We need a single-row potato planter that one person can pull behind a 6 hp walking tractor. Smallholders here still drop seed by hand behind a furrow, and it takes two people all day. One pass over a tilled bed should open the furrow, drop the tubers one at a time and ridge soil over them. Seed is graded 37 to 48 mm, with the odd 52 mm one, which mustn't block anything. I want a plant every 22 to 28 cm, the same whether they walk at 1 or 2 km/h. Planting depth should be adjustable from 50 to 100 mm. The ridging should adjust too, by at least 80 mm in width and 50 mm in height. One fill should be 10 kg of seed or more.

Rows are tight, so keep it under 600 mm wide, and under 35 kg empty so two people can lift it into a pickup. It hangs on an upright pin in the tractor's hitch jaw. The jaw is 65 mm high inside, with its middle 410, 450 or 490 mm above the bed depending on the tractor, and the pins run from 16 to 20 mm. The tractor can pull about 600 N, and nothing should bend at that. People will back up with it, and stones will get into the seed. Neither should wreck the feed. It'll live in wet soil and get stored in a shed at best.

We'd build 1,000 a year. We're a small implement works, mostly sheet, bar and welding. I can justify one small press tool, no more, and we can't machine a frame once it's welded.

---

**What the bed and the tractor ask**

Spacing must not depend on walking speed, so the feed has to follow the ground. The 600 N of pull is shared out as 400 N on the furrow opener and 200 N along the axis of each of two covering discs. At the discs' angle that is about 103 N rearward each, so about 605 N in all. These are loads to build for. The real draught at full depth isn't known yet, and must be measured before release to show that the tractor can pull it. The hopper is taken at 150 N of seed. Planter and seed together weigh about 450 N, or 225 N a wheel.

**Lifting one tuber out of a pile**

Cups rising through the pile take one tuber each and shed the rest. They could sit on a wheel or on a chain. I want 432 mm between the point where a cup fills and the point where it turns over, so that it clears the pile. A wheel with that lift is 432 mm across at the cup centres and about 490 mm over the cups. A chain on two 20-tooth sprockets needs only 215 mm, so the chain wins.

Each cup is a 60 mm ring of 6 mm wire with two 5 mm bows under it. At the top the cup turns over and its tuber lands on the back of the cup ahead, which carries it down a closed shaft. A divider between the two runs keeps the pile out of that shaft.

**Getting 25 cm from the wheels**

A drive at constant engine speed would double the spacing between 1 and 2 km/h. The planter's own wheels drive the feed instead. Their hoops are 275 mm across, 864 mm round.

With a 1:1 drive, a cup every six links, or 76 mm, would give 259 mm. A cup is 23.5 mm deep, which leaves 52.7 mm for a 52 mm tuber, with less than 1 mm to spare. Eight links give 78 mm of room. A 22-to-16-tooth step-up then gives 864 x 8 / (1.375 x 20) = 251 mm.

Feeding should take under 50 N at the cup chain (an estimate). That is 50 x 0.0406 x 1.375 = 2.8 N m at the axle, or 20 N at the hoops, under a twentieth of the 450 N that rests on them.

**Backing up, and stones**

A fixed sprocket would run the cups backwards into the pile. The driving sprocket is therefore a screw-on bicycle freewheel, which clicks over when the planter backs.

A 2 mm spring pin locks its hub to the 20 mm axle. At about 750 N per shear plane it lets go at 15 N m, which is 270 N at the cup chain. I estimate that a cup bears 320 N.

**A tower that is also the frame**

A tube frame round a separate drop shaft would need four posts of about 0.6 m. In 25 x 25 x 2 tube that is over 3 kg for nothing, since the shaft must exist anyway. So the shaft is the backbone: a 2 mm sheet rolled to a C of 90 mm outside diameter, with flat side plates behind it.

Three 40 x 4 mm straps go round its front. The upper two carry the hitch plate and the lowest carries the opener's socket. Four holes in the hitch plate, 40 mm apart, give the two-bolt hitch head its three heights. Two 25 mm square rails run back under a crossbar for the discs.

The hopper is a 1.5 mm cone on a leaning axis. Its floor slopes at 31 degrees toward the cups. The cone holds 26 L, less 2 L for the tower. Its rim slopes down to the rear, so a 1.5 mm collar stands on the low part. The collar is 71 mm high at the back, and its top is level and deburred.

**Bearings on a frame nobody can machine**

The welded walls won't be true, so both shafts must line themselves up. The axle runs in self-aligning flange units, bolted through clearance holes and bearing upward on the rails. At the bearing it sees 225 N x 141 mm = 32 N m, or 40 MPa. With all 450 N on one wheel it is 81 MPa, and C45 bar yields above 300.

The top shaft's bearing carriers rock on the points of two M10 studs. The same studs tighten the cup chain, with 5 mm of travel down and 10 mm up. The drive chain is kept taut by a sprung acetal roller.

**Opener and discs**

A V-shaped shoe with a flat point is welded to a 16 mm rod. The rod runs up through a 20 mm square post, which slides in a 27 x 27 x 3 socket under one M8 bolt. With all 600 N on the point, the rod sees 600 x 210 / 402 = 313 MPa just under the post. S355 yields at 355, or about 680 N. The rod is welded at the post's top only, away from that section.

The shoe's rear edge stands upright, 8 mm ahead of the tower, so the opener can slide past it. Tubers fall just behind the wings.

Two flat 230 mm discs close the furrow. Their holders slide on the crossbar, and their stalks slide and turn in pipe sockets.

**What the works makes, and how**

- Flat plates are laser-cut, most of them from S235. Tower, throat guard, hopper and collar unroll to flat blanks.
- Square tube is sawn S355. The opener's rod, the hopper's rim and the cup wire go through a wire bender, with inside radii over one diameter.
- Lugs are the one part for the press tool. At 24 a planter, that is 24,000 a year, each with a single bend.
- Discs and point are 450 HB wear steel, ground to an edge. The sprockets come from the discs' 3 mm plate, which fits the chain's 3.3 mm inner width.
- Hubs are turned from S235 so that they weld. The axle and top shaft are C45 bright bar.
- Paint goes on after welding, with seats and threads masked.

Bought in are both 1/2 x 1/8 inch chains (the cup chain with 11 weld-on links), freewheel, bearings, seals, circlips, pins and fasteners.

**Putting it together**

1. Weld and paint the frame, wheels, opener, disc holders and hitch head.
2. Bolt on the flange units. Slide the axle through them and the lower sprocket, then fit the freewheel hub and its shear pin.
3. Fit the top shaft with the upper cup sprocket, then the carriers, studs and driven sprocket.
4. Thread in the cup chain with its cups already welded on, join it and tighten it.
5. Fit the tensioner and drive chain, then pin on the wheels.
6. Fit the opener, discs and hitch head.

**Against the brief**

- Spacing 22 to 28 cm: 251 mm at either walking speed, rolling on the hoops without skid, but not yet shown on a bed. Wheel skid of about a tenth would reach 28 cm, and on ground too hard for the 30 mm lugs to sink in, spacing would grow to about 30 cm. I have to measure it on tilled beds before release, and if it passes 28 cm the driving sprocket needs more teeth.
- One tuber at a time: missed. Small seed will sometimes ride double, perhaps in a quarter of the cups just below the top. A shaker on the rising run must knock the second tuber off. Its place and its drive are still to be worked out, and its stroke has to be set by test so that single ones stay. Seed of 48 to 52 mm may arch and miss cups.
- 52 mm tuber passes: met for room, with 78 mm between cups and 68 mm between the chain and the shaft's front wall. Arching in the hopper is to be tested.
- Depth 50 to 100 mm: met, 22 to 123 mm with the bolt fully on the post. It won't reach 150 mm.
- Ridging width: met. Each disc moves 47 mm sideways, 94 mm for the pair.
- Ridging height: met. The travel is at least 85 mm from the lowest setting, but the lowest 31 mm put the disc hubs in the soil. With the hubs clear, 85 - 31 = 54 mm is sure at the narrow settings. With the holders 28 mm or more out from their inner stops, it is about 90 mm at the working angle. This is why the crossbar lies on top of the rails. Level with them it would stop the discs 25 mm sooner, and leave only about 30 mm at the narrow settings.
- 10 kg of seed: met without heaping. At 0.65 kg/L it takes 10 / 0.65 = 15.4 L, and about 17.8 L, or 11.6 kg, lies below the collar's top. The rim slopes down 29 degrees to the rear, and without the collar only about 8.5 L, or 5.5 kg, would lie below its lowest point.
- Width: met, 457 mm over the lugs and about 510 mm with the discs at their widest.
- Mass: met as drawn, about 30 kg. The shaker and the chain cover must share the 35 - 30 = 5 kg in hand, and their weight is still to be summed.
- Hitch heights: met, 412, 452 and 492 mm. The 60 mm sleeve has 5 mm of play in the 65 mm jaw, which just takes up the difference.
- Hitch pins of 16 to 20 mm: met. The sleeve's bore is 20 + 1 = 21 mm, where a 16 mm pin alone would have 5 mm of play. Two loose bushes, 60 mm long, go with each planter, and the jaw keeps them in the sleeve. One is sawn from 20 x 1.5 tube and has a 17 mm bore for 16 mm pins. The other is 1 mm sheet bent round a bar, which leaves 19 mm for 18 mm pins. No pin then has more than 2 mm of play.
- 600 N without bending: to be tested. The rod holds, but I expect the socket's lower lip at full depth and a hitch-strap weld to be close to yield. Both stresses are still to be worked out, and the socket's wall or the weld made thicker if either has nothing in hand.
- Backing: met by the freewheel.
- Stones in the seed: to be tested. The shear pin should go before a cup bends, but the cup's strength is an estimate, and 750 N per plane is the least the pin's standard allows, so a strong pin could outlast a cup. If it does, the cup needs thicker wire or a stronger weld. A stone in the ground that loads the point beyond 680 N bends the rod.
- Wet soil and shed storage: to be tested. The bearings are sealed and the frame is painted, but the chains and sprockets rely on oil.

Other trade-offs:

- Seed under 35 mm can fall out of the open throat.
- Much above 2 km/h, tubers may be pinched at the shaft's top edge.
- The roller presses with 7 N on a new drive chain, but only about 3 N on a well-worn one.
- One take-up serves both chains, so from 5 mm of lift the drive chain needs its offset link.
- One sprocket pair gives one spacing.
- The drive chain is unguarded, though it stops with the wheels. While they roll it can draw in a hand, so it needs a sheet cover over both runs and sprockets, one that comes off with the wheel still on when the shear pin has to be replaced. That need is missed. The cover's shape and fastening are still to be worked out, since the roller swings out as far as the hopper and there is little room between the hopper and the upper sprocket.

The model that follows has neither the shaker nor the chain cover, and I won't release it for building until both are in. The two loose hitch bushes are left off it as well.

design.py (build123d, millimetres) builds the pieces and their assembly, and ends with product, the parts list, where each made piece names the folder of its shop programs. Its other words: bodies: what moves as one, the first standing still; joins: how the copies of a body hold; joints: a tree, each at 0 in the pose drawn; stops: copies that meet at the end of a range; couples: gears, screws, belts and cables; springs: their two ends; order: each copy with the way it comes from, and how far; show: about six seconds of the product at work; stands: false if it is held, hung or bolted down; mounted: what a wall, door or bench holds; digs: goes into the ground; in_place: wound, tied or threaded where it sits; carries: the load of its use; yearly: how many are made in a year; spec: the ratings, loads, sizes and flows of such a product; turn: leaves its place by turning. Part 1 of 2:

FILE: design.py
from math import acos, atan2, cos, degrees, hypot, pi, radians, sin, sqrt, tan

from build123d import *


# Single-row potato planter. It travels toward -x at 1 to 2 km/h, and hangs on the tractor's hitch with its discs let down.
# Seams are MIG welded, and their beads are left off
SIDES = (-1, 1)  # chain side first

# Chains: cycle chain 1/2 x 1/8 inch (ISO 606 081)
PITCH, CHAIN_ROLLER, CHAIN_PIN, CHAIN_INNER, CHAIN_WIDTH = 12.7, 7.75, 3.6, 3.3, 8.2
LINK_H, OUTER_LINK_H, LINK_T, LINK_WAIST = 8.2, 7.4, 1, 5.6
SPROCKET_T, TOOTH_H, TOOTH_EASE, SEAT_PLAY, FLANK_ANGLE = 3, 3.5, 0.5, 0.35, 28  # ease: off each side of a tooth's tip
DRIVEN_TEETH, DRIVE_LINKS, CHAIN_Y = 16, 88, 78  # the drive chain runs unguarded, and stops with the wheels
# The driving sprocket is a screw-on bicycle freewheel, so that backing leaves the cups standing
DRIVING_TEETH, FREEWHEEL_D, FREEWHEEL_CORE, FREEWHEEL_W = 22, 54, 43, 16
FREEWHEEL_THREAD, FREEWHEEL_PITCH = 34.92, 25.4 / 24  # 1.375 x 24 (ISO 6698), which the drive tightens
ELEVATOR_TEETH, CUP_LINKS, LINKS_PER_CUP = 20, 88, 8  # a tuber every 251 mm
AXLE_Z = 263
RUN_LINKS, HALF_CYCLE = (CUP_LINKS - ELEVATOR_TEETH) // 2, LINKS_PER_CUP // 2
TOP_Z = AXLE_Z + RUN_LINKS * PITCH

# Cups, for seed graded 37 to 48 mm; a tuber of 52 mm still passes, and none over 35 mm gets past them and out of the throat
CUP_D, CUP_WIRE, BOW_WIRE, BOW_Y, BOW_ANGLE = 60, 6, 5, 11, 128
TAB_REACH, TAB_W, TAB_T = 7, 20, 1.5  # attachment link that carries a cup
CUP_R = (CUP_D - CUP_WIRE) / 2
CUP_X = TAB_REACH + CUP_D / 2
BOW_R, BOW_RISE = 26, 8  # rise: the bow's centre above the ring

# Tower
SHEET, WALL_Y, WALL_Z, FILLER_Z, TOWER_TOP = 2, 38, 232, 754, 815
CHUTE_X, CHUTE_R, CHUTE_Z, CHUTE_MOUTH = -70, 45, 190, 57
WALL_X = CHUTE_X + CHUTE_R * cos(radians(CHUTE_MOUTH))
WALL_REAR, WALL_KNEE, FILLER_CORNER = 36, (68, 390), 5
EDGE_W, EDGE_T, EDGE_L, EDGE_X, EDGE_LEAN = 10, 3, 485, 24, 3
THROAT_X, THROAT_TOP = 78, 350  # top
# The divider reaches down to the idler, notched for its teeth, so that no seed slips in beside the chain
DIVIDER_X, DIVIDER_Z, DIVIDER_L, DIVIDER_NOTCH = 30, 272, 368, (30, 14)
STRAP_W, STRAP_T, STRAP_WRAP, STRAP_Z = 40, 4, 240, (624, 544, 318)
NOSE_X = CHUTE_X - CHUTE_R - STRAP_T

# Hopper: 17.8 litres level with the collar's top, 24 heaped to the rim
HOPPER_T, APEX = 1.5, Vector(59, 0, 264)
RIM_A, RIM_B, RIM_ROD = 260, 220, 6
RIM = Plane((259, 0, 650)).rotated((0, 29, 0))
COLLAR_TOP = 600  # the rim alone dips to 524 at the rear

# Rear frame
TUBE, TUBE_WALL, TUBE_R = 25, 2, 3
RAIL_X, BRACE_X, BAR_X, BAR_L = -44, 180, 344, 304
TAG_X, TAG_RISE, TAG_SCREW, TAG_SCREW_L, TAG_PILOT = -27, 5, 4.8, 9.5, 3.8  # screw for the maker's tag, which is left off

# Hitch: the sleeve takes a tractor's 20 mm pin, and thinner ones in a loose bush
HITCH_Z, HITCH_W, HITCH_H, HITCH_T = 578, 50, 150, 6
HOLE_X, HOLE_PITCH, M10_HOLE = -154, 40, 11
HEAD_X, HEAD_H, HEAD_T, CHEEK_L, CROSS_W, FORK_GAP = -185, 75, 5, 45, 105, HITCH_T + 0.6
TONGUE_L, TONGUE_T, SLEEVE_D, SLEEVE_BORE, SLEEVE_H = 34, 10, 28, 21, 60

# Bearings, sealed on both sides: bore, inner ring, outside, width
AXLE_BEARING = (20, 28.6, 47, 14)  # insert bearings of size 204, for axle and idler
TOP_BEARING = (15, 19.2, 28, 7)  # 6902
DISC_BEARING = (15, 20.4, 32, 9)  # 6002
SEAT_GRIP, RING_GAP = 0.02, 0.6  # grip: N7, where an outer ring turns against its load
INSERT_L, INSERT_SCREW, INSERT_SCREW_AT, INSERT_SCREW_TURNS = 25, 6, 20, (-150, -30)  # long inner ring with two set screws
# Self-aligning flange units SBLF204, which bear on the undersides of the rails
HOUSING_D, HOUSING_H, HOUSING_BOSS, HOUSING_RELIEF, FLANGE_L, FLANGE_T, FLANGE_PITCH, FLANGE_HOLE = 60, 20, 55, 41, 90, 11, 71.5, 10
FLANGE_BOLT_X = [s * FLANGE_PITCH / 2 for s in SIDES]
INSERT_Y = WALL_Y + FLANGE_T - AXLE_BEARING[3] / 2
RAIL_Z = AXLE_Z + (HOUSING_D + TUBE) / 2
BAR_Z = RAIL_Z + TUBE  # the crossbar lies on the rails, which lets the discs rise further

# Take-up: it sets the cup chain to about 300 N, which keeps loaded cups level
# The chains pull each carrier onto the point of its stud, right under the bearing, where it rocks into line with the shaft
SLOT_W, SLOT_Z = 31, (670, 744)
STUD_D, STUD_L, STUD_TIP, EYE_D, EYE_H, EYE_Z = 10, 80, 2.5, 22, 18, 617
STUD_Y = WALL_Y + EYE_D / 2
CARRIER_D, CARRIER_Y, CARRIER_L, CARRIER_BORE, CARRIER_NOSE, DIMPLE_L = 40, 35, 22, 18, (30, 3.5), 0.5
CARRIER = CARRIER_NOSE, (CARRIER_D, CARRIER_L - CARRIER_NOSE[1])
SHOULDER_Y, BEARING_Y = (STUD_Y + s * TOP_BEARING[3] / 2 for s in SIDES)  # faces of the top bearings
CARRIER_SEAT = TOP_BEARING[2], CARRIER_Y + CARRIER_L - SHOULDER_Y
CARRIER_RELIEF = 25, CARRIER_SEAT[1] + 1.5  # clears the inner ring and the seal

# Shafts of bright bar (h9), and hubs as (diameter, length) of body and spigot
AXLE_D, AXLE_L, AXLE_HOLE, CENTRE_D, SLIDE_PLAY, CUT_PLAY = 20, 420, 24, 6, 0.08, 0.4
SHAFT_D, SHAFT_BODY, SHAFT_END, SHAFT_TAIL = 15, 17, 30.5, 2.4
SHAFT_CLIP, SHAFT_GROOVE = (14.3, 2.2, 1), 1.1  # DIN 471 for a 15 mm shaft: groove, width, thickness
SHAFT_SEAT = SHAFT_D, TOP_BEARING[3]
TOP_SHAFT = ((SHAFT_D - SLIDE_PLAY, SHAFT_TAIL), (SHAFT_CLIP[0], SHAFT_GROOVE), SHAFT_SEAT, (SHAFT_BODY, 2 * SHOULDER_Y),
             SHAFT_SEAT, (SHAFT_D - SLIDE_PLAY, SHAFT_END))
SHAFT_Y = BEARING_Y + SHAFT_GROOVE + SHAFT_TAIL  # far end
HUB_D, SPIGOT_D, SPROCKET_BORE = 40, 28, 32
WHEEL_HUB = (HUB_D, 30), (SPIGOT_D - CUT_PLAY, 4)
TOP_HUB = (HUB_D, 18), (SPROCKET_BORE - CUT_PLAY, 8)
DRIVING_HUB_Y, TOP_HUB_Y = INSERT_Y + INSERT_L, SPROCKET_T / 2 + TOP_HUB[0][1]
FREEWHEEL_Y = CHAIN_Y - FREEWHEEL_W / 2
DRIVING_HUB = (HUB_D, FREEWHEEL_Y - DRIVING_HUB_Y), (33, 2), (FREEWHEEL_THREAD, 9.5), (26, 17.5)
THREAD_Z = [sum(length for _, length in DRIVING_HUB[:n]) for n in (2, 3)]
NOSE = 19, 5.5  # bears on the top bearing's inner ring
DRIVEN_HUB = NOSE, (SPROCKET_BORE - CUT_PLAY, CHAIN_Y + SPROCKET_T / 2 - BEARING_Y - NOSE[1]), (46, 5)
DRIVEN_RECESS = 34, 2.5
HUB_PIN_AT, DRIVEN_PIN_AT, SHEAR_PIN_AT = 9, 12, 25.5  # cross pin, from the hub's first face
IDLER_BORE, IDLER_LIP, IDLER_DEPTH = 56, 2, 19
IDLER_Y = IDLER_LIP + AXLE_BEARING[3] / 2
IDLER_FLANGE = 60, IDLER_Y - SPROCKET_T / 2
IDLER_HUB = IDLER_FLANGE, (IDLER_BORE - CUT_PLAY, IDLER_LIP + IDLER_DEPTH - IDLER_FLANGE[1])
IDLER_SEAT = AXLE_BEARING[2] - SEAT_GRIP, IDLER_DEPTH
CLIP_D, CLIP_T, CLIP_W, CLIP_WRAP, CLIP_GROOVE = 49.5, 1.75, 4.4, 320, 1.85  # DIN 472, for the idler's 47 mm bore
CLIP_Z = IDLER_LIP + AXLE_BEARING[3] + 0.1

# Tensioner
PIVOT_X, PIVOT_Z, SPINDLE_D, SPINDLE_L, RUN_PLAY, END_PLAY = -20, 456, 10, 29, 0.2, 0.5
PIVOT_D, PIVOT_L, PIVOT_FOOT, ARM_W, ARM_EYE = 14, 25, (22, 3), 8, 4
LONG_ARM, LONG_ARM_T, LONG_ANGLE, LONG_ARM_Y = 83, 6, -65, 60.5
SHORT_ARM, SHORT_ARM_T, SHORT_ANGLE, SHORT_ARM_Y, SPRING_Y = 38, 3, 28, 42, 50.5
ROLLER_D, ROLLER_W, TREAD_D, TREAD_W = 41, 21, 26, 13
SPRING_D, SPRING_WIRE, SPRING_L, SPRING_FREE, SPRING_COILS, SPRING_HOOK = 9, 1, 60, 40, 25, 7  # 7 N on the roller
PIN_D, PIN_NECK = 6, 4
SPRING_PIN = (PIN_D - CUT_PLAY, 7), (PIN_NECK, 7), (PIN_D - CUT_PLAY, 2)
SPINDLE, PIVOT_SLEEVE = [(SPINDLE_D - RUN_PLAY, SPINDLE_L)], [(PIVOT_D - CUT_PLAY, PIVOT_L)]
PIVOT_PIN = PIVOT_FOOT, (SPINDLE_D - RUN_PLAY, SPINDLE_L - PIVOT_FOOT[1])
ROLLER_FLANGE = ROLLER_D, (ROLLER_W - TREAD_W) / 2
ROLLER_STEPS = ROLLER_FLANGE, (TREAD_D, TREAD_W), ROLLER_FLANGE

# Wheels: the far one mirrors the near one
HOOP_D, HOOP_W, HOOP_T, WHEEL_Y, WHEEL_W = 275, 16, 4, 190, 75
WEB_W, WEB_T, WEB_TURN, LUG_TURN = 222, 4, 30, -2.5
LUGS, LUG_H, LUG_T, LUG_LEG, LUG_BEND, LUG_R, LUG_LEAD = 12, 30, 2, 42, 60, 2, 14
WEB_Y = WHEEL_Y - WHEEL_W / 2 + HOOP_W - WEB_T
WHEEL_HUB_Y = WEB_Y - WHEEL_HUB[0][1]

# Opener
SOCKET, SOCKET_WALL, SOCKET_R = 27, 3, 4.5  # the post levers on its lower lip
SOCKET_L, POST, POST_R, POST_L, POST_Z = 70, 20, 2, 113, 283
POST_HOLE = 16.3  # the shank runs right through the post and is welded at the top only, where it isn't bent
POST_X = NOSE_X - SOCKET / 2
SHANK_D, SHANK_R, SHANK_DOWN, KNEE_Z, RAKE = 16, 28, 150, 245, 32
SHANK_UP = POST_Z + POST_L - KNEE_Z
SHOE_T, SHOE_R, SHOE_TOP, SHOE_L, WING_W, WING_TIP = 3, 6, 24, 179, 47, (122, -88)
POINT_X, POINT_L, POINT_W, POINT_T, POINT_BEVEL, EDGE_LAND = -280, 85, 76, 4, 35, 0.5

# Covering discs
HOLDER, HOLDER_L, HOLDER_Y = 30, 42, 87
PIPE_D, PIPE_WALL, PIPE_L, PIPE_Z, PIPE_BOLTS = 27, 3, 100, 245, (27, 83)
STALK_D, STALK_L, STALK_FOOT = 20, 245, 20
DISC_D, DISC_T, DISC_BORE, DISC_BEVEL, DISC_OUT, TOE, CAMBER = 230, 3, 38, 20, 40, 31, 5
# The hub runs through the disc, with a bearing behind a shaft seal in each end
DISC_HUB_IN, DISC_HUB_L, DISC_SHOULDER, SEAL_W, SEAL_WALL, SEAL_NIP, HUB_FLOAT = 22, 23, 27, 5, 1.5, 0.2, 0.2
DISC_HUB = (DISC_BORE - CUT_PLAY, DISC_HUB_IN + DISC_T), (HUB_D, DISC_HUB_L)
DISC_SEAT = DISC_BEARING[2] - SEAT_GRIP, SEAL_W + DISC_BEARING[3]
HUB_ENDS = -DISC_HUB_IN, DISC_T + DISC_HUB_L
STUB_EAR = 4  # the stub's end is notched to the stalk, and welded all round
STUB_END = HUB_ENDS[1] - SEAL_W + HUB_FLOAT
STUB = (STALK_D, DISC_OUT - STUB_EAR - DISC_HUB_IN + SEAL_W), (DISC_BEARING[0], STUB_END + DISC_HUB_IN - SEAL_W)
HUB_WASHER = [(STALK_D, SEAL_W)]  # the outer seal runs on it
STALK_X = BAR_X + (HOLDER + PIPE_D) / 2
STUB_Z = DISC_D / 2 * cos(radians(CAMBER)) - DISC_OUT * sin(radians(CAMBER))

# Fasteners
HEX = {6: (10, 4), 8: (13, 5.3), 10: (16, 6.4)}  # ISO 4017: across flats, head
NUT_H = {8: 6.8, 10: 8.4}  # ISO 4032
M6_HOLE, M8_HOLE, M8_BOLT_L, HITCH_BOLT_L, HUB_SCREW_L, WASHER_T, HITCH_WASHER_T, CHAMFER = 6.6, 9, 25, 35, 16, 1.6, 2, 0.5
AXLE_PIN, AXLE_PIN_L, SHAFT_PIN, SHAFT_PIN_L = 5, 40, 4, 30  # ISO 8752 pins, which carry the drive
SHEAR_PIN, SHEAR_PIN_L = 2, 26  # ISO 13337; in a jam it shears at 15 N m, 270 N on a cup that bears 320 N
END_HOLE = (6, 13), (5, 16)  # M6 thread and its drilled hole in spindles and stub axles
DRILL_POINT = 0.3  # diameters
ON_END, HANGING = ((Align.CENTER, Align.CENTER, end) for end in (Align.MIN, Align.MAX))


def polar(r, angle):
    return Vector(r, 0).rotate(Axis.Z, angle)


def pitch_r(teeth):
    return PITCH / 2 / sin(pi / teeth)


def across(x, y, z, side=-1):
    """A place y out from the middle, its z pointing out to that side."""
    return Pos(x, side * y, z) * Rot(-90 * side, 0, 0)


def chain_pins(links, *wheels):
    """Pins of a chain that runs anticlockwise round wheels (x, z, radius); a negative radius lies outside the loop."""
    runs = []
    for (x0, z0, r0), (x1, z1, r1) in zip(wheels, wheels[1:] + wheels[:1]):
        out = degrees(atan2(z1 - z0, x1 - x0) - acos((r0 - r1) / hypot(x1 - x0, z1 - z0)))
        runs.append((Vector(x0, z0) + polar(r0, out), Vector(x1, z1) + polar(r1, out)))
    with BuildLine() as loop:
        for run, following in zip(runs, runs[1:] + runs[:1]):
            TangentArc(run[1], following[0], tangent=Line(*run) % 1)
    return loop.wire().positions([(i + 0.5) / links for i in range(links)])


def links(pins):
    """The middle of each link, its x pointing out of the loop and its y along the travel."""
    return [Pos((a + b) / 2) * Rot(Z=degrees(atan2(a.X - b.X, b.Y - a.Y))) for a, b in zip(pins, pins[1:] + pins[:1])]


def ride(link):
    """Height on the line of the shafts, and turn about it, of the cup chain so many links past the idler."""
    half, along = divmod(link, CUP_LINKS / 2)
    rise = PITCH * min(along, RUN_LINKS)
    return TOP_Z - rise if half % 2 else AXLE_Z + rise, 180 * half + 360 * max(along - RUN_LINKS, 0) / ELEVATOR_TEETH


AXLE_HOLES = [AXLE_L / 2 - s * (WHEEL_HUB_Y + HUB_PIN_AT) for s in SIDES]
SHEAR_HOLE = AXLE_L / 2 + DRIVING_HUB_Y + SHEAR_PIN_AT
SHAFT_HOLES = [SHAFT_Y + y for y in (BEARING_Y + DRIVEN_PIN_AT, HUB_PIN_AT - TOP_HUB_Y)]
STUD_Z = TOP_Z - CARRIER_D / 2 + DIMPLE_L + DRILL_POINT * (STUD_D - STUD_TIP) - STUD_L
ROLLER = Vector(PIVOT_X, PIVOT_Z) + polar(LONG_ARM, LONG_ANGLE)
HOOK = Vector(PIVOT_X, PIVOT_Z) + polar(SHORT_ARM, SHORT_ANGLE)
SPRING_TOP = HOOK.Y + PIN_NECK / 2 + SPRING_WIRE
ANCHOR_Z = HOOK.Y - SPRING_L + PIN_NECK + 2 * SPRING_WIRE
DRIVE_PINS = chain_pins(DRIVE_LINKS, (0, TOP_Z, pitch_r(DRIVEN_TEETH)), (0, AXLE_Z, pitch_r(DRIVING_TEETH)),
                        (ROLLER.X, ROLLER.Y, -(TREAD_D + LINK_H) / 2))
CUP_PINS = [Vector(0, z) + polar(pitch_r(ELEVATOR_TEETH), turn) for z, turn in (ride(i + 0.5) for i in range(CUP_LINKS))]
CUPS = dict(enumerate(range(HALF_CYCLE, CUP_LINKS, LINKS_PER_CUP), 1))
CUP_SEATS = links(CUP_PINS)[HALF_CYCLE - 1::LINKS_PER_CUP]


# Shapes that several pieces share

def plate(width, height, thickness, holes=()):
    with BuildPart() as piece:
        with BuildSketch():
            RectangleRounded(width, height, 1)
            if holes:
                with Locations(*holes):
                    Circle(M10_HOLE / 2, mode=Mode.SUBTRACT)
        extrude(amount=thickness)
    return piece.part


def flat_bar(width, thickness, length):
    with BuildPart() as piece:
        Box(width, thickness, length, align=ON_END)
    return piece.part


def side_holes(blank, d, *heights, through=False):
    """Holes in the +x wall, or right through."""
    with BuildPart() as piece:
        add(blank)
        with BuildSketch(Plane.YZ), Locations(*[(0, z) for z in heights]):
            Circle(d / 2)
        extrude(amount=HUB_D, both=through, mode=Mode.SUBTRACT)
    return piece.part


def square_tube(length, size=TUBE, wall=TUBE_WALL, corner=TUBE_R):
    with BuildPart() as piece:
        with BuildSketch():
            RectangleRounded(size, size, corner)
            offset(amount=-wall, mode=Mode.SUBTRACT)
        extrude(amount=length)
    return piece.part


def round_stock(d, length, bore=0):
    with BuildPart() as piece:
        Cylinder(d / 2, length, align=ON_END)
        if bore:
            Hole(bore / 2)
    return piece.part


def turned(steps, bore=0, recesses=()):
    """Steps of (diameter, length) up from z = 0 with chamfered ends; recesses of (diameter, depth) from the top."""
    with BuildPart() as piece:
        top = 0
        for d, length in steps:
            with Locations((0, 0, top)):
                Cylinder(d / 2, length, align=ON_END)
            top += length
        rims = piece.edges().filter_by(GeomType.CIRCLE).sort_by(Axis.Z)
        chamfer([rims[0], rims[-1]], CHAMFER)
        if bore:
            Hole(bore / 2)
        with Locations((0, 0, top)):
            for d, depth in recesses:
                Hole(d / 2, depth)
    return piece.part


def rolled(inner_r, thickness, width, wrap):
    """A band about z, open toward +x."""
    with BuildPart() as piece:
        with BuildSketch(Plane.XZ.rotated((0, 0, 180 - wrap / 2))), Locations((inner_r, 0)):
            Rectangle(thickness, width, align=Align.MIN)
        revolve(axis=Axis.Z, revolution_arc=wrap)
    return piece.part


def bent_rod(path, d):
    with BuildPart() as piece:
        with BuildSketch(Plane(path @ 0, z_dir=path % 0)):
            Circle(d / 2)
        sweep(path=path)
    return piece.part


def hub(steps, bore, pin, at=HUB_PIN_AT, recesses=()):
    return side_holes(turned(steps, bore, recesses), pin, at, through=True)


def sprocket_outline(teeth, bore):
    seat = CHAIN_ROLLER / 2 + SEAT_PLAY
    root = polar(seat, 90 + FLANK_ANGLE)
    tip = root + polar(2 * seat, FLANK_ANGLE)
    with BuildSketch() as outline:
        Circle(pitch_r(teeth) + TOOTH_H)
        with PolarLocations(pitch_r(teeth) + SEAT_PLAY, teeth):
            Circle(seat, mode=Mode.SUBTRACT)
            Polygon((root.X, -root.Y), (tip.X, -tip.Y), tip, root, align=None, mode=Mode.SUBTRACT)
        Circle(bore / 2, mode=Mode.SUBTRACT)
    return outline.face()


def sprocket(teeth, bore):
    outline = sprocket_outline(teeth, bore)
    with BuildPart() as piece:
        Cylinder(pitch_r(teeth) + TOOTH_H, SPROCKET_T, align=ON_END)
        rim = piece.faces().filter_by(GeomType.CYLINDER)[0]
        chamfer(rim.edges().filter_by(GeomType.CIRCLE), TOOTH_EASE, TOOTH_H, reference=rim)
        extrude(outline, SPROCKET_T, mode=Mode.INTERSECT)
    return piece.part


def arm(length, thickness, end_hole):
    with BuildPart() as piece:
        with BuildSketch():
            Rectangle(length, ARM_W, align=(Align.MIN, Align.CENTER))
            for x, hole in ((0, PIVOT_D), (length, end_hole)):
                with Locations((x, 0)):
                    Circle(hole / 2 + ARM_EYE)
                    Circle(hole / 2, mode=Mode.SUBTRACT)
        extrude(amount=thickness)
    return piece.part


# Tower and hopper

def make_chute():
    return rolled(CHUTE_R - SHEET, SHEET, TOWER_TOP - CHUTE_Z, 360 - 2 * CHUTE_MOUTH)

def make_side_plate():
    with BuildPart() as piece:
        with BuildSketch():
            Polygon((WALL_X, WALL_Z), (THROAT_X, WALL_Z), (THROAT_X, THROAT_TOP), WALL_KNEE,
                    (WALL_REAR, FILLER_Z), (WALL_X, FILLER_Z), align=None)
            with Locations((0, sum(SLOT_Z) / 2)):
                RectangleRounded(SLOT_W, SLOT_Z[1] - SLOT_Z[0], SHEET, mode=Mode.SUBTRACT)
            with Locations((0, AXLE_Z)):
                Circle(AXLE_HOLE / 2, mode=Mode.SUBTRACT)
                with GridLocations(FLANGE_PITCH, 0, 2, 1):
                    Circle(M8_HOLE / 2, mode=Mode.SUBTRACT)
        extrude(amount=SHEET)
    return piece.part


def make_filler_plate():
    with BuildPart() as piece:
        with BuildSketch() as outline:
            Rectangle(WALL_REAR - WALL_X, TOWER_TOP - FILLER_Z, align=Align.MIN)
            fillet(outline.vertices().group_by(Axis.Y)[-1].sort_by(Axis.X)[-1], FILLER_CORNER)
        extrude(amount=SHEET)
    return piece.part


def make_edge_bar():
    return flat_bar(EDGE_W, EDGE_T, EDGE_L)

def make_divider():
    blank = plate(DIVIDER_L, 2 * (WALL_Y - SHEET), SHEET)
    with BuildPart() as piece:
        add(blank)
        with BuildSketch(), Locations((DIVIDER_L / 2, 0)):
            RectangleRounded(2 * DIVIDER_NOTCH[0], DIVIDER_NOTCH[1], SHEET)
        extrude(amount=SHEET, mode=Mode.SUBTRACT)
    return piece.part


def seed_room():
    """The inside of the hopper's cone, less the tower and the throat."""
    with BuildPart() as room:
        for size in (1, 0.05):
            with BuildSketch(Plane(APEX + (RIM.origin - APEX) * size, RIM.x_dir, RIM.z_dir)):
                Ellipse(RIM_A * size, RIM_B * size, rotation=180)
        loft(ruled=True)
        with BuildSketch():
            SlotCenterToCenter(2 * THROAT_X, 2 * WALL_Y)
        extrude(amount=TOWER_TOP, mode=Mode.SUBTRACT)
    return room.part


def hopper_face():
    return seed_room().faces().sort_by(SortBy.AREA)[-1]


def make_hopper():
    inside = hopper_face()
    with BuildPart() as piece:
        thicken(inside, HOPPER_T)
    return piece.part


def rim_path():
    lip = hopper_face().edges().sort_by(SortBy.LENGTH)[-1]
    return Pos(RIM.z_dir * RIM_ROD / 2) * lip.trim(END_PLAY / lip.length, 1 - END_PLAY / lip.length)


def make_rim():
    return bent_rod(rim_path(), RIM_ROD)


def make_collar():
    """A wall with a level top, on the low rear part of the rim."""
    foot, reach = RIM.offset(RIM_ROD), RIM_A * RIM.x_dir.X
    with BuildPart() as piece:
        with BuildSketch(Plane.XY.offset(COLLAR_TOP)), Locations((foot.origin.X, 0)):
            Ellipse(reach + HOPPER_T / 2, RIM_B + HOPPER_T / 2, rotation=180)
            Ellipse(reach - HOPPER_T / 2, RIM_B - HOPPER_T / 2, rotation=180, mode=Mode.SUBTRACT)
        extrude(amount=-RIM_B / 2)
        with BuildSketch(foot):
            Rectangle(4 * RIM_A, 4 * RIM_A)
        extrude(amount=-2 * RIM_A, mode=Mode.SUBTRACT)
    return piece.part


def guard_face():
    foot = Edge.make_circle(WALL_Y, Plane((THROAT_X, 0, WALL_Z)), -90, 90)
    return (Face.extrude(foot, (0, 0, THROAT_TOP - WALL_Z)) - seed_room()).face()


def make_throat_guard():
    outside = guard_face()
    with BuildPart() as piece:
        thicken(outside, SHEET)
    return piece.part


def make_strap():
    return rolled(CHUTE_R, STRAP_T, STRAP_W, STRAP_WRAP)


# Rear frame

def make_rail():
    tube = square_tube(BAR_X + TUBE / 2 - RAIL_X)
    with BuildPart() as piece:
        add(tube)
        with BuildSketch(Plane.XZ), Locations((-TAG_RISE, TAG_X - RAIL_X)):
            Circle(TAG_PILOT / 2)
        extrude(amount=TUBE, mode=Mode.SUBTRACT)
    return piece.part


def make_brace():
    return square_tube(2 * WALL_Y)


def make_crossbar():
    return square_tube(BAR_L)


# Hitch

def make_hitch_plate():
    return plate(HITCH_W, HITCH_H, HITCH_T, [(HOLE_X - NOSE_X + HITCH_W / 2, (i - 1.5) * HOLE_PITCH) for i in range(4)])


def make_cheek():
    return plate(CHEEK_L, HEAD_H, HEAD_T, [(HOLE_X - HEAD_X - CHEEK_L / 2, s * HOLE_PITCH / 2) for s in SIDES])


def make_cross_plate():
    return plate(HEAD_H, CROSS_W, HEAD_T)


def make_hitch_tongue():
    return flat_bar(SLEEVE_H, TONGUE_T, TONGUE_L)


def make_hitch_sleeve():
    return round_stock(SLEEVE_D, SLEEVE_H, SLEEVE_BORE)


# Wheels and axle

def make_hoop():
    return round_stock(HOOP_D, HOOP_W, HOOP_D - 2 * HOOP_T)  # rolled strip with a welded butt seam


def make_wheel_web():
    with BuildPart() as piece:
        with BuildSketch():
            Rectangle(WEB_W, WEB_W)
            Circle(HOOP_D / 2 - HOOP_T - CUT_PLAY / 2, mode=Mode.INTERSECT)
            Circle(SPIGOT_D / 2, mode=Mode.SUBTRACT)
        extrude(amount=WEB_T)
    return piece.part


def make_lug():
    knee = rolled(LUG_R, LUG_T, LUG_H, LUG_BEND)
    with BuildPart() as piece:
        add(knee)
        ends = piece.faces().sort_by(Axis.Y)
        extrude([ends[0], ends[-1]], LUG_LEG)
    return piece.part


def make_wheel_hub():
    return hub(WHEEL_HUB, AXLE_D, AXLE_PIN)


def make_axle():
    bar = side_holes(turned([(AXLE_D, AXLE_L)]), AXLE_PIN, *AXLE_HOLES, through=True)
    bar = side_holes(bar, SHEAR_PIN, SHEAR_HOLE, through=True)
    with BuildPart() as piece:
        add(bar)
        with Locations(Location(), Pos(Z=AXLE_L) * Rot(X=180)):
            Cone(CENTRE_D / 2, 0, CENTRE_D * cos(radians(30)), align=ON_END, mode=Mode.SUBTRACT)
    return piece.part


# Chain drive and tensioner

def make_driving_hub():
    return hub(DRIVING_HUB, AXLE_D, SHEAR_PIN, SHEAR_PIN_AT)


def make_driven_sprocket():
    return sprocket(DRIVEN_TEETH, SPROCKET_BORE)


def make_driven_hub():
    return hub(DRIVEN_HUB, SHAFT_D, SHAFT_PIN, DRIVEN_PIN_AT, [DRIVEN_RECESS])


def make_spindle():
    return turned(SPINDLE, recesses=END_HOLE)


def make_pivot_pin():
    return turned(PIVOT_PIN, recesses=END_HOLE)


def make_pivot_sleeve():
    return turned(PIVOT_SLEEVE, SPINDLE_D)


def make_long_arm():
    return arm(LONG_ARM, LONG_ARM_T, SPINDLE_D)


def make_short_arm():
    return arm(SHORT_ARM, SHORT_ARM_T, PIN_D)


def make_roller():
    return turned(ROLLER_STEPS, SPINDLE_D)


def make_spring():
    coils = round_stock(SPRING_D, SPRING_L - 2 * SPRING_HOOK, SPRING_D - 2 * SPRING_WIRE)
    with BuildPart() as piece:
        with Locations((0, 0, SPRING_HOOK)):
            add(coils)
        with Locations((0, 0, SPRING_D / 2), (0, 0, SPRING_L - SPRING_D / 2)):
            Torus((SPRING_D - SPRING_WIRE) / 2, SPRING_WIRE / 2, rotation=(90, 0, 0))
    return piece.part


def make_spring_pin():
    return turned(SPRING_PIN)


# Elevator

def make_top_shaft():
    return side_holes(turned(TOP_SHAFT), SHAFT_PIN, *SHAFT_HOLES, through=True)


def make_carrier():
    body = turned(CARRIER, CARRIER_BORE, [CARRIER_SEAT, CARRIER_RELIEF])
    with BuildPart() as piece:
        add(body)
        with Locations(Pos(CARRIER_D / 2 - DIMPLE_L, 0, STUD_Y - CARRIER_Y) * Rot(Y=-90)):
            Cylinder(STUD_D / 2, DIMPLE_L, align=HANGING, mode=Mode.SUBTRACT)
            Cone(STUD_D / 2, 0, DRILL_POINT * STUD_D, align=ON_END, mode=Mode.SUBTRACT)
    return piece.part


def make_take_up_eye():
    return round_stock(EYE_D, EYE_H, M10_HOLE)


def make_elevator_sprocket():
    return sprocket(ELEVATOR_TEETH, SPROCKET_BORE)


def make_top_hub():
    return hub(TOP_HUB, SHAFT_BODY, SHAFT_PIN)


def make_idler_sprocket():
    return sprocket(ELEVATOR_TEETH, IDLER_BORE)


def make_idler_hub():
    body = turned(IDLER_HUB, HOUSING_RELIEF, [IDLER_SEAT])
    with BuildPart() as piece:
        add(body)
        with Locations((0, 0, CLIP_Z)):
            Cylinder(CLIP_D / 2, CLIP_GROOVE, align=ON_END, mode=Mode.SUBTRACT)
    return piece.part


def make_cup_ring():
    with BuildPart() as piece:
        Torus(CUP_R, CUP_WIRE / 2)  # the wire's ends meet in the weld on the link
    return piece.part


def make_cup_bow():
    return bent_rod(CenterArc((0, 0), BOW_R, -90 - BOW_ANGLE / 2, BOW_ANGLE), BOW_WIRE)


# Opener

def make_opener_socket():
    return side_holes(square_tube(SOCKET_L, SOCKET, SOCKET_WALL, SOCKET_R), M8_HOLE, SOCKET_L / 2)


def make_opener_post():
    with BuildPart() as piece:
        with BuildSketch():
            RectangleRounded(POST, POST, POST_R)
        extrude(amount=POST_L)
        Hole(POST_HOLE / 2)
    return piece.part


def make_opener_shank():
    with BuildLine() as path:
        FilletPolyline((0, SHANK_UP), (0, 0), polar(SHANK_DOWN, -90 - RAKE), radius=SHANK_R)
    return bent_rod(path.wire(), SHANK_D)


# A wing, out from the ridge's bend and up from its top; its sole lies level on the point
WING = [(0, 0), (0, -SHOE_L), (WING_W, WING_W * tan(radians(RAKE)) / sqrt(2) - SHOE_L), WING_TIP, (WING_W, 0)]


def make_shoe():
    ridge = rolled(SHOE_R, SHOE_T, SHOE_L, 90)
    with BuildPart() as piece:
        with BuildSketch(Plane(polar(SHOE_R, 225), x_dir=polar(1, -45), z_dir=polar(1, 225))):
            Polygon(*WING, align=None)
        extrude(amount=SHOE_T)
        mirror(about=Plane.XZ)
        with Locations((0, 0, -SHOE_L)):
            add(ridge)
    return piece.part


def make_point():
    rise = POINT_T - EDGE_LAND
    with BuildPart() as piece:
        with BuildSketch():
            Polygon((0, 0), (POINT_L, -POINT_W / 2), (POINT_L, POINT_W / 2), align=None)
        extrude(amount=POINT_T)
        top = piece.faces().sort_by(Axis.Z)[-1]
        chamfer(top.edges().sort_by(Axis.X)[:2], rise / tan(radians(POINT_BEVEL)), rise, reference=top)
    return piece.part


# Covering discs

def make_holder_sleeve():
    return side_holes(square_tube(HOLDER_L, HOLDER), M8_HOLE, HOLDER_L / 2)  # bolt hole underneath


def make_holder_socket():
    return side_holes(round_stock(PIPE_D, PIPE_L, PIPE_D - 2 * PIPE_WALL), M8_HOLE, *PIPE_BOLTS)


def make_stalk():
    return round_stock(STALK_D, STALK_L)


def make_stub_axle():
    blank = turned(STUB, recesses=END_HOLE)
    with BuildPart() as piece:
        add(blank)
        with Locations(Pos(Z=-STUB_EAR) * Rot(Y=CAMBER - 90)):
            Hole(STALK_D / 2, STALK_D)
    return piece.part


def make_disc():
    rise = DISC_T - EDGE_LAND
    with BuildPart() as piece:
        Cylinder(DISC_D / 2, DISC_T, align=ON_END)
        top = piece.faces().sort_by(Axis.Z)[-1]
        chamfer(top.edges(), rise / tan(radians(DISC_BEVEL)), rise, reference=top)
        Hole(DISC_BORE / 2)
    return piece.part


def make_disc_hub():
    body = turned(DISC_HUB, DISC_SHOULDER, [DISC_SEAT])
    with BuildPart() as piece:
        add(body)
        Hole(DISC_SEAT[0] / 2, DISC_SEAT[1])
    return piece.part


def make_hub_washer():
    return turned(HUB_WASHER, M6_HOLE)


# Bought parts

def chain_link(height, gap, pin, pin_length):
    with BuildPart() as piece:
        with BuildSketch(Plane.XY.offset(gap / 2)):
            Rectangle(LINK_WAIST, PITCH)
            with GridLocations(0, PITCH, 1, 2):
                Circle(height / 2)
        extrude(amount=LINK_T)
        mirror(about=Plane.XY)
        with GridLocations(0, PITCH, 1, 2):
            Cylinder(pin / 2, pin_length)
    return piece.part


def make_chain(pins):
    inner = chain_link(LINK_H, CHAIN_INNER, CHAIN_ROLLER, CHAIN_INNER)
    outer = chain_link(OUTER_LINK_H, CHAIN_INNER + 2 * LINK_T, CHAIN_PIN, CHAIN_WIDTH)
    with BuildPart() as piece:
        add([place * (outer if i % 2 else inner) for i, place in enumerate(links(pins))])
    return piece.part


def make_cup_chain():
    chain = make_chain(CUP_PINS)
    with BuildPart() as piece:
        add(chain)
        with Locations(*CUP_SEATS), GridLocations(0, PITCH, 1, 2):
            Hole(CHAIN_PIN / 2, CHAIN_WIDTH)
    return piece.part


def make_cup_link():
    with BuildPart() as piece:
        with BuildSketch(Plane.XZ), Locations((-LINK_H / 2, 0)):
            Rectangle(TAB_REACH + LINK_H / 2, CHAIN_WIDTH + 2 * TAB_T, align=(Align.MIN, Align.CENTER))
            Rectangle(TAB_REACH + LINK_H / 2 - TAB_T, CHAIN_WIDTH, align=(Align.MIN, Align.CENTER), mode=Mode.SUBTRACT)
        extrude(amount=TAB_W / 2, both=True)
        with GridLocations(0, PITCH, 1, 2):
            Cylinder(CHAIN_PIN / 2, CHAIN_WIDTH)
            Cylinder(CHAIN_ROLLER / 2, CHAIN_INNER, mode=Mode.SUBTRACT)
    return piece.part


def make_bearing(bore, inner, outside, width):
    return round_stock(inner, width, bore), round_stock(outside, width, inner + RING_GAP)


def make_insert_ring():
    with BuildPart() as piece:
        Cylinder(AXLE_BEARING[1] / 2, INSERT_L, align=ON_END)
        Hole(AXLE_D / 2)
        with Locations(*insert_screws(Location(), AXLE_D / 2)):
            Hole(INSERT_SCREW / 2, INSERT_SCREW)
    return piece.part


def make_axle_housing():
    """The flange, with its insert's outer ring and seals."""
    with BuildPart() as piece:
        with BuildSketch():
            Circle(HOUSING_D / 2)
            with GridLocations(FLANGE_PITCH, 0, 2, 1):
                Circle((FLANGE_L - FLANGE_PITCH) / 2)
            make_hull()
        extrude(amount=FLANGE_T)
        Cylinder(HOUSING_BOSS / 2, HOUSING_H, align=ON_END)
        Hole((AXLE_BEARING[1] + RING_GAP) / 2)
        Hole(HOUSING_RELIEF / 2, INSERT_Y - WALL_Y)
        with Locations((0, 0, FLANGE_T + AXLE_BEARING[3] / 2)):
            Cylinder(HOUSING_RELIEF / 2, HOUSING_H, align=ON_END, mode=Mode.SUBTRACT)
        with GridLocations(FLANGE_PITCH, 0, 2, 1):
            Hole(FLANGE_HOLE / 2)
    return piece.part


def make_driving_sprocket():
    teeth = sprocket(DRIVING_TEETH, FREEWHEEL_CORE)
    with BuildPart() as piece:
        add(teeth)
        with Locations((0, 0, SPROCKET_T / 2)):
            Cylinder(FREEWHEEL_D / 2, FREEWHEEL_W - 2 * END_PLAY)
        Hole((FREEWHEEL_CORE + RING_GAP) / 2)
    return piece.part


def make_hub_seal():
    with BuildPart() as piece:
        Cylinder(DISC_BEARING[2] / 2, SEAL_W, align=HANGING)
        with Locations((0, 0, -SEAL_WALL)):
            Cylinder(DISC_BEARING[2] / 2 - SEAL_WALL, SEAL_W, align=HANGING, mode=Mode.SUBTRACT)
        Hole(STALK_D / 2 - SEAL_NIP)
    return piece.part


def make_circlip(inside, width, thickness):
    return rolled(inside / 2, width, thickness, CLIP_WRAP)

def hexagon(flats, height):
    with BuildPart() as piece:
        Cylinder(flats / sqrt(3), height, align=ON_END)
        chamfer(piece.edges().filter_by(GeomType.CIRCLE), flats / 15)
        with BuildSketch():
            RegularPolygon(flats / 2, 6, major_radius=False)
        extrude(amount=height, mode=Mode.INTERSECT)
    return piece.part


def make_cross_pin(d, length, hollow=0.6):
    return Pos(Z=-length / 2) * round_stock(d, length, hollow * d)  # its slit is left off


def make_nut(d, insert=0):
    blank = hexagon(HEX[d][0], NUT_H[d])
    with BuildPart() as piece:
        add(blank)
        if insert:
            with Locations((0, 0, NUT_H[d])):
                Cone(0.75 * d, 0.64 * d, insert, align=ON_END)
        Hole(d / 2)
    return piece.part


def make_screw(d, length, head=None, key=0, point=0.6):
    with BuildPart() as piece:
        Cylinder(d / 2, length, align=HANGING)
        chamfer(piece.edges().sort_by(Axis.Z)[0], point)
        if head:
            add(head)
        if key:
            with BuildSketch(piece.faces().sort_by(Axis.Z)[-1]):
                RegularPolygon(key / 2, 6, major_radius=False)
            extrude(amount=-0.4 * d, mode=Mode.SUBTRACT)
    return piece.part


def make_bolt(d, length):
    return make_screw(d, length, hexagon(*HEX[d]))


def make_round_head(d, height, edge):
    with BuildPart() as head:
        Cylinder(d / 2, height, align=ON_END)
        fillet(head.edges().sort_by(Axis.Z)[-1], edge)
    return head.part


def make_tag_screw():
    screw = make_screw(TAG_SCREW, TAG_SCREW_L, make_round_head(9.1, 4, 1.7), point=1.9)
    with BuildPart() as piece:
        add(screw)
        with BuildSketch(piece.faces().sort_by(Axis.Z)[-1]):
            for turn in (0, 90):
                Rectangle(TAG_SCREW, 1, turn)
        extrude(amount=-2, mode=Mode.SUBTRACT)
    return piece.part


# Places

def radial(place, z, r):
    return place * Pos(r, 0, z) * Rot(Y=90)


def inward(y, z, side=-1):
    return across(0, -y, z, -side)


def insert_screws(ring, r):
    return [radial(ring * Rot(Z=turn), INSERT_SCREW_AT, r) for turn in INSERT_SCREW_TURNS]

def meshed(pins, y, z, way):
    """A sprocket's place, with a gap turned to the highest (way 1) or lowest pin."""
    pin = max(pins, key=lambda p: way * p.Y)
    return across(0, y - SPROCKET_T / 2, z) * Rot(Z=degrees(atan2(pin.Y - z, pin.X)))


rearward, forward = Rot(Y=90), Rot(Y=-90)
bolt_z = [HITCH_Z + s * HOLE_PITCH / 2 for s in SIDES]
cheek_y = FORK_GAP / 2 + HEAD_T  # the fork is drawn as welded; its bolts draw it onto the plate
axle, top_shaft = across(0, -AXLE_L / 2, AXLE_Z), across(0, -SHAFT_Y, TOP_Z)
idler_hub = across(0, -IDLER_Y, AXLE_Z)
inserts = [across(0, y, AXLE_Z, s) * Rot(Z=90 + 90 * s) for y, s in ((INSERT_Y, -1), (INSERT_Y, 1), (-AXLE_BEARING[3] / 2, 1))]
axle_screws = [place for ring in inserts for place in insert_screws(ring, AXLE_D / 2 + INSERT_SCREW)]
flange_holes = [across(x, WALL_Y, AXLE_Z, s) for s in SIDES for x in FLANGE_BOLT_X]
spindles = [across(PIVOT_X, WALL_Y, PIVOT_Z), across(ROLLER.X, CHAIN_Y + ROLLER_W / 2 + END_PLAY - SPINDLE_L, ROLLER.Y)]
cups = [across(0, 0, 0) * seat * Pos(X=CUP_X) for seat in CUP_SEATS]
socket = Pos(POST_X, 0, STRAP_Z[2] - SOCKET_L / 2) * Rot(Z=180)
shoe = Pos(POST_X, 0, KNEE_Z) * Rot(Y=RAKE) * Pos((SHOE_R - SHANK_D / 2) * sqrt(2), 0, -SHOE_TOP)
sole_z = (shoe * Pos(-SHOE_R / sqrt(2), 0, -SHOE_L)).position.Z
sleeves = [across(BAR_X, HOLDER_Y - HOLDER_L / 2, BAR_Z, s) * Rot(Z=90 * s) for s in SIDES]
pipes = [Pos(STALK_X, s * HOLDER_Y, PIPE_Z) for s in SIDES]
stalks = [Pos(STALK_X, s * HOLDER_Y, STUB_Z) * Rot(Z=s * (90 - TOE)) for s in SIDES]
discs = [place * Rot(Y=90 - CAMBER) * Pos(Z=DISC_OUT) for place in stalks]
hub_mouths = [place * Pos(Z=z) * Rot(X=turn) for z, turn in zip(HUB_ENDS, (180, 0)) for place in discs]
# Each clamp: the socket's place, the bolt's height on it, and the sizes of the socket and of what it grips
# What is gripped is drawn in the middle of its 1 mm of play; the bolt presses it against the far wall
clamps = [*[(place, HOLDER_L / 2, HOLDER, TUBE) for place in sleeves],
          *[(place, z, PIPE_D, STALK_D) for place in pipes for z in PIPE_BOLTS], (socket, SOCKET_L / 2, SOCKET, POST)]
*holder_nuts, opener_nut = [radial(place, z, size / 2) for place, z, size, _ in clamps]
clamp_bolts = [radial(place, z, gripped / 2 + M8_BOLT_L) for place, z, _, gripped in clamps]


if __name__ == "__main__":
    strap, side_plate, filler_plate, edge_bar = make_strap(), make_side_plate(), make_filler_plate(), make_edge_bar()
    rail, axle_housing, cheek, take_up_eye, carrier = make_rail(), make_axle_housing(), make_cheek(), make_take_up_eye(), make_carrier()
    hoop, wheel_web, lug, wheel_hub = make_hoop(), make_wheel_web(), make_lug(), make_wheel_hub()
    cup_link, cup_ring, cup_bow, spring_pin = make_cup_link(), make_cup_ring(), make_cup_bow(), make_spring_pin()
    holder_sleeve, holder_socket, stalk = make_holder_sleeve(), make_holder_socket(), make_stalk()
    stub_axle, disc, disc_hub, hub_washer, hub_seal = make_stub_axle(), make_disc(), make_disc_hub(), make_hub_washer(), make_hub_seal()
    insert_ring, idler_outer = make_insert_ring(), make_bearing(*AXLE_BEARING)[1]
    top_inner, top_outer = make_bearing(*TOP_BEARING)
    disc_inner, disc_outer = make_bearing(*DISC_BEARING)
    hitch_bolt, m8_bolt, end_bolt = make_bolt(10, HITCH_BOLT_L), make_bolt(8, M8_BOLT_L), make_bolt(6, 12)
    axle_screw, hub_screw = make_screw(INSERT_SCREW, INSERT_SCREW, key=3), make_screw(6, HUB_SCREW_L, make_round_head(10.5, 3.3, 2.8), key=4)
    stud = make_screw(STUD_D, STUD_L, key=5, point=(STUD_D - STUD_TIP) / 2)
    axle_pin, shaft_pin = make_cross_pin(AXLE_PIN, AXLE_PIN_L), make_cross_pin(SHAFT_PIN, SHAFT_PIN_L)
    nut, weld_nut, hitch_nut, flange_nut = make_nut(10), make_nut(8), make_nut(10, insert=3), make_nut(8, insert=2.4)
    hitch_washer, flange_washer, end_washer = round_stock(20, HITCH_WASHER_T, 10.5), round_stock(16, WASHER_T, 8.4), round_stock(12, WASHER_T, 6.4)

    assembly = Compound(children=[
        Pos(CHUTE_X, 0, CHUTE_Z) * make_chute(),  # Chute-1
        *[Pos(CHUTE_X, 0, z - STRAP_W / 2) * strap for z in STRAP_Z],  # Strap
        *[across(0, y, 0) * side_plate for y in (WALL_Y - SHEET, -WALL_Y)],  # Side plate
        *[across(WALL_X, y, FILLER_Z) * filler_plate for y in (WALL_Y - SHEET, -WALL_Y)],  # Filler plate
        *[Pos(EDGE_X, s * (WALL_Y + EDGE_T / 2), TOWER_TOP) * Rot(Y=180 - EDGE_LEAN) * edge_bar for s in SIDES],  # Edge bar
        Pos(DIVIDER_X, 0, DIVIDER_Z + DIVIDER_L / 2) * rearward * make_divider(),  # Divider-1
        Location() * make_throat_guard(),  # Throat guard-1
        Location() * make_hopper(),  # Hopper-1
        Location() * make_rim(),  # Rim-1
        Location() * make_collar(),  # Collar-1
        *[Pos(RAIL_X, s * (WALL_Y + TUBE / 2), RAIL_Z) * rearward * rail for s in SIDES],  # Rail
        across(TAG_X, WALL_Y + TUBE, RAIL_Z + TAG_RISE) * make_tag_screw(),  # Tag screw-1
        across(BRACE_X, -WALL_Y, RAIL_Z) * make_brace(),  # Brace-1
        across(BAR_X, -BAR_L / 2, BAR_Z) * make_crossbar(),  # Crossbar-1
        *[across(0, WALL_Y, AXLE_Z, s) * axle_housing for s in SIDES],  # Axle housing
        *[place * Pos(Z=-SHEET) * Rot(X=180) * m8_bolt for place in flange_holes],  # Flange bolt
        *[place * Pos(Z=FLANGE_T) * flange_washer for place in flange_holes],  # Flange washer
        *[place * Pos(Z=FLANGE_T + WASHER_T) * flange_nut for place in flange_holes],  # Flange nut
        across(NOSE_X - HITCH_W / 2, -HITCH_T / 2, HITCH_Z) * make_hitch_plate(),  # Hitch plate-1
        *[across(HEAD_X + CHEEK_L / 2, FORK_GAP / 2, HITCH_Z, s) * cheek for s in SIDES],  # Cheek
        Pos(HEAD_X, 0, HITCH_Z) * forward * make_cross_plate(),  # Cross plate-1
        Pos(HEAD_X - HEAD_T, 0, HITCH_Z) * forward * make_hitch_tongue(),  # Hitch tongue-1
        Pos(HEAD_X - HEAD_T - TONGUE_L - SLEEVE_D / 2, 0, HITCH_Z - SLEEVE_H / 2) * make_hitch_sleeve(),  # Hitch sleeve-1
        *[across(HOLE_X, cheek_y, z, 1) * hitch_bolt for z in bolt_z],  # Hitch bolt
        *[across(HOLE_X, cheek_y, z) * hitch_washer for z in bolt_z],  # Hitch washer
        *[across(HOLE_X, cheek_y + HITCH_WASHER_T, z) * hitch_nut for z in bolt_z],  # Hitch nut
        axle * make_axle(),  # Axle-1
        *[place * insert_ring for place in inserts[:2]],  # Axle bearing inner
        *[place * axle_screw for place in axle_screws],  # Axle set screw
        across(0, DRIVING_HUB_Y, AXLE_Z) * make_driving_hub(),  # Driving hub-1
        across(0, FREEWHEEL_Y, AXLE_Z) * round_stock(FREEWHEEL_CORE, FREEWHEEL_W, FREEWHEEL_THREAD),  # Freewheel core-1
        meshed(DRIVE_PINS, CHAIN_Y, AXLE_Z, -1) * make_driving_sprocket(),  # Driving sprocket-1
        radial(axle, SHEAR_HOLE, 0) * make_cross_pin(SHEAR_PIN, SHEAR_PIN_L, hollow=0.8),  # Shear pin-1
        *[radial(axle, z, 0) * axle_pin for z in AXLE_HOLES],  # Axle pin
        *[across(0, WHEEL_HUB_Y, AXLE_Z, s) * wheel_hub for s in SIDES],  # Wheel hub
        *[across(0, WEB_Y, AXLE_Z, s) * Rot(Z=-s * WEB_TURN) * wheel_web for s in SIDES],  # Wheel web
        *[across(0, WHEEL_Y + y, AXLE_Z, s) * hoop for s in SIDES for y in (-WHEEL_W / 2, WHEEL_W / 2 - HOOP_W)],  # Hoop
        *[Pos(0, s * WHEEL_Y, AXLE_Z) * Rot(Y=LUG_TURN + 360 * i / LUGS) * Pos(LUG_LEAD, 0, HOOP_D / 2) * Rot(Z=180) * lug for s in SIDES for i in range(LUGS)],  # Lug
        *[Pos(0, s * STUD_Y, EYE_Z) * take_up_eye for s in SIDES],  # Take up eye
        *[Pos(0, s * STUD_Y, STUD_Z) * Rot(X=180) * stud for s in SIDES],  # Take up stud
        *[Pos(0, s * STUD_Y, z) * nut for z in (EYE_Z + EYE_H, EYE_Z - NUT_H[STUD_D]) for s in SIDES],  # Take up nut
        *[across(0, CARRIER_Y, TOP_Z, s) * Rot(Z=90 * s) * carrier for s in SIDES],  # Carrier
        *[inward(BEARING_Y, TOP_Z, s) * top_inner for s in SIDES],  # Top bearing inner
        *[inward(BEARING_Y, TOP_Z, s) * top_outer for s in SIDES],  # Top bearing outer
        top_shaft * make_top_shaft(),  # Top shaft-1
        across(0, BEARING_Y, TOP_Z, 1) * make_circlip(*SHAFT_CLIP),  # Shaft clip-1
        across(0, BEARING_Y, TOP_Z) * make_driven_hub(),  # Driven hub-1
        meshed(DRIVE_PINS, CHAIN_Y, TOP_Z, 1) * make_driven_sprocket(),  # Driven sprocket-1
        inward(TOP_HUB_Y, TOP_Z, 1) * make_top_hub(),  # Top hub-1
        *[radial(top_shaft, z, 0) * shaft_pin for z in SHAFT_HOLES],  # Shaft pin
        meshed(CUP_PINS, 0, TOP_Z, 1) * make_elevator_sprocket(),  # Elevator sprocket-1
        meshed(CUP_PINS, 0, AXLE_Z, -1) * make_idler_sprocket(),  # Idler sprocket-1
        idler_hub * make_idler_hub(),  # Idler hub-1
        idler_hub * Pos(Z=IDLER_LIP) * idler_outer,  # Idler bearing outer-1
        inserts[2] * insert_ring,  # Idler bearing inner-1
        idler_hub * Pos(Z=CLIP_Z) * make_circlip(CLIP_D - 2 * CLIP_W, CLIP_W, CLIP_T),  # Circlip-1
        across(0, CHAIN_Y, 0) * make_chain(DRIVE_PINS),  # Drive chain-1
        across(0, 0, 0) * make_cup_chain(),  # Cup chain-1
        *[place * Pos(X=-CUP_X) * cup_link for place in cups],  # Cup link
        *[place * Rot(X=90) * cup_ring for place in cups],  # Cup ring
        *[place * Pos(0, BOW_RISE, s * BOW_Y) * cup_bow for place in cups for s in SIDES],  # Cup bow
        spindles[0] * make_pivot_pin(),  # Pivot pin-1
        spindles[1] * make_spindle(),  # Spindle-1
        *[place * Pos(Z=SPINDLE_L) * end_washer for place in spindles],  # End washer
        *[place * Pos(Z=SPINDLE_L + WASHER_T) * end_bolt for place in spindles],  # End bolt
        spindles[0] * Pos(Z=PIVOT_FOOT[1] + END_PLAY) * make_pivot_sleeve(),  # Pivot sleeve-1
        across(PIVOT_X, LONG_ARM_Y, PIVOT_Z) * Rot(Z=LONG_ANGLE) * make_long_arm(),  # Long arm-1
        across(PIVOT_X, SHORT_ARM_Y, PIVOT_Z) * Rot(Z=SHORT_ANGLE) * make_short_arm(),  # Short arm-1
        across(ROLLER.X, CHAIN_Y - ROLLER_W / 2, ROLLER.Y) * make_roller(),  # Roller-1
        Pos(HOOK.X, -SPRING_Y, SPRING_TOP - SPRING_L) * make_spring(),  # Spring-1
        *[across(HOOK.X, y, z) * spring_pin for y, z in ((WALL_Y, ANCHOR_Z), (SHORT_ARM_Y, HOOK.Y))],  # Spring pin
        socket * make_opener_socket(),  # Opener socket-1
        Pos(POST_X, 0, POST_Z) * make_opener_post(),  # Opener post-1
        across(POST_X, 0, KNEE_Z) * make_opener_shank(),  # Opener shank-1
        shoe * make_shoe(),  # Shoe-1
        Pos(POINT_X, 0, sole_z - POINT_T) * make_point(),  # Point-1
        *[place * holder_sleeve for place in sleeves],  # Holder sleeve
        *[place * holder_socket for place in pipes],  # Holder socket
        *[place * weld_nut for place in holder_nuts],  # Holder nut
        opener_nut * weld_nut,  # Opener nut-1
        *[place * m8_bolt for place in clamp_bolts],  # Set bolt
        *[place * Pos(Z=-STALK_FOOT) * stalk for place in stalks],  # Stalk
        *[place * Pos(Z=STUB_EAR - DISC_OUT) * stub_axle for place in discs],  # Stub axle
        *[place * disc for place in discs],  # Disc
        *[place * Pos(Z=-DISC_HUB_IN) * disc_hub for place in discs],  # Disc hub
        *[place * Pos(Z=-DISC_SEAT[1]) * disc_inner for place in hub_mouths],  # Disc bearing inner
        *[place * Pos(Z=-DISC_SEAT[1]) * disc_outer for place in hub_mouths],  # Disc bearing outer
        *[place * hub_seal for place in hub_mouths],  # Hub seal
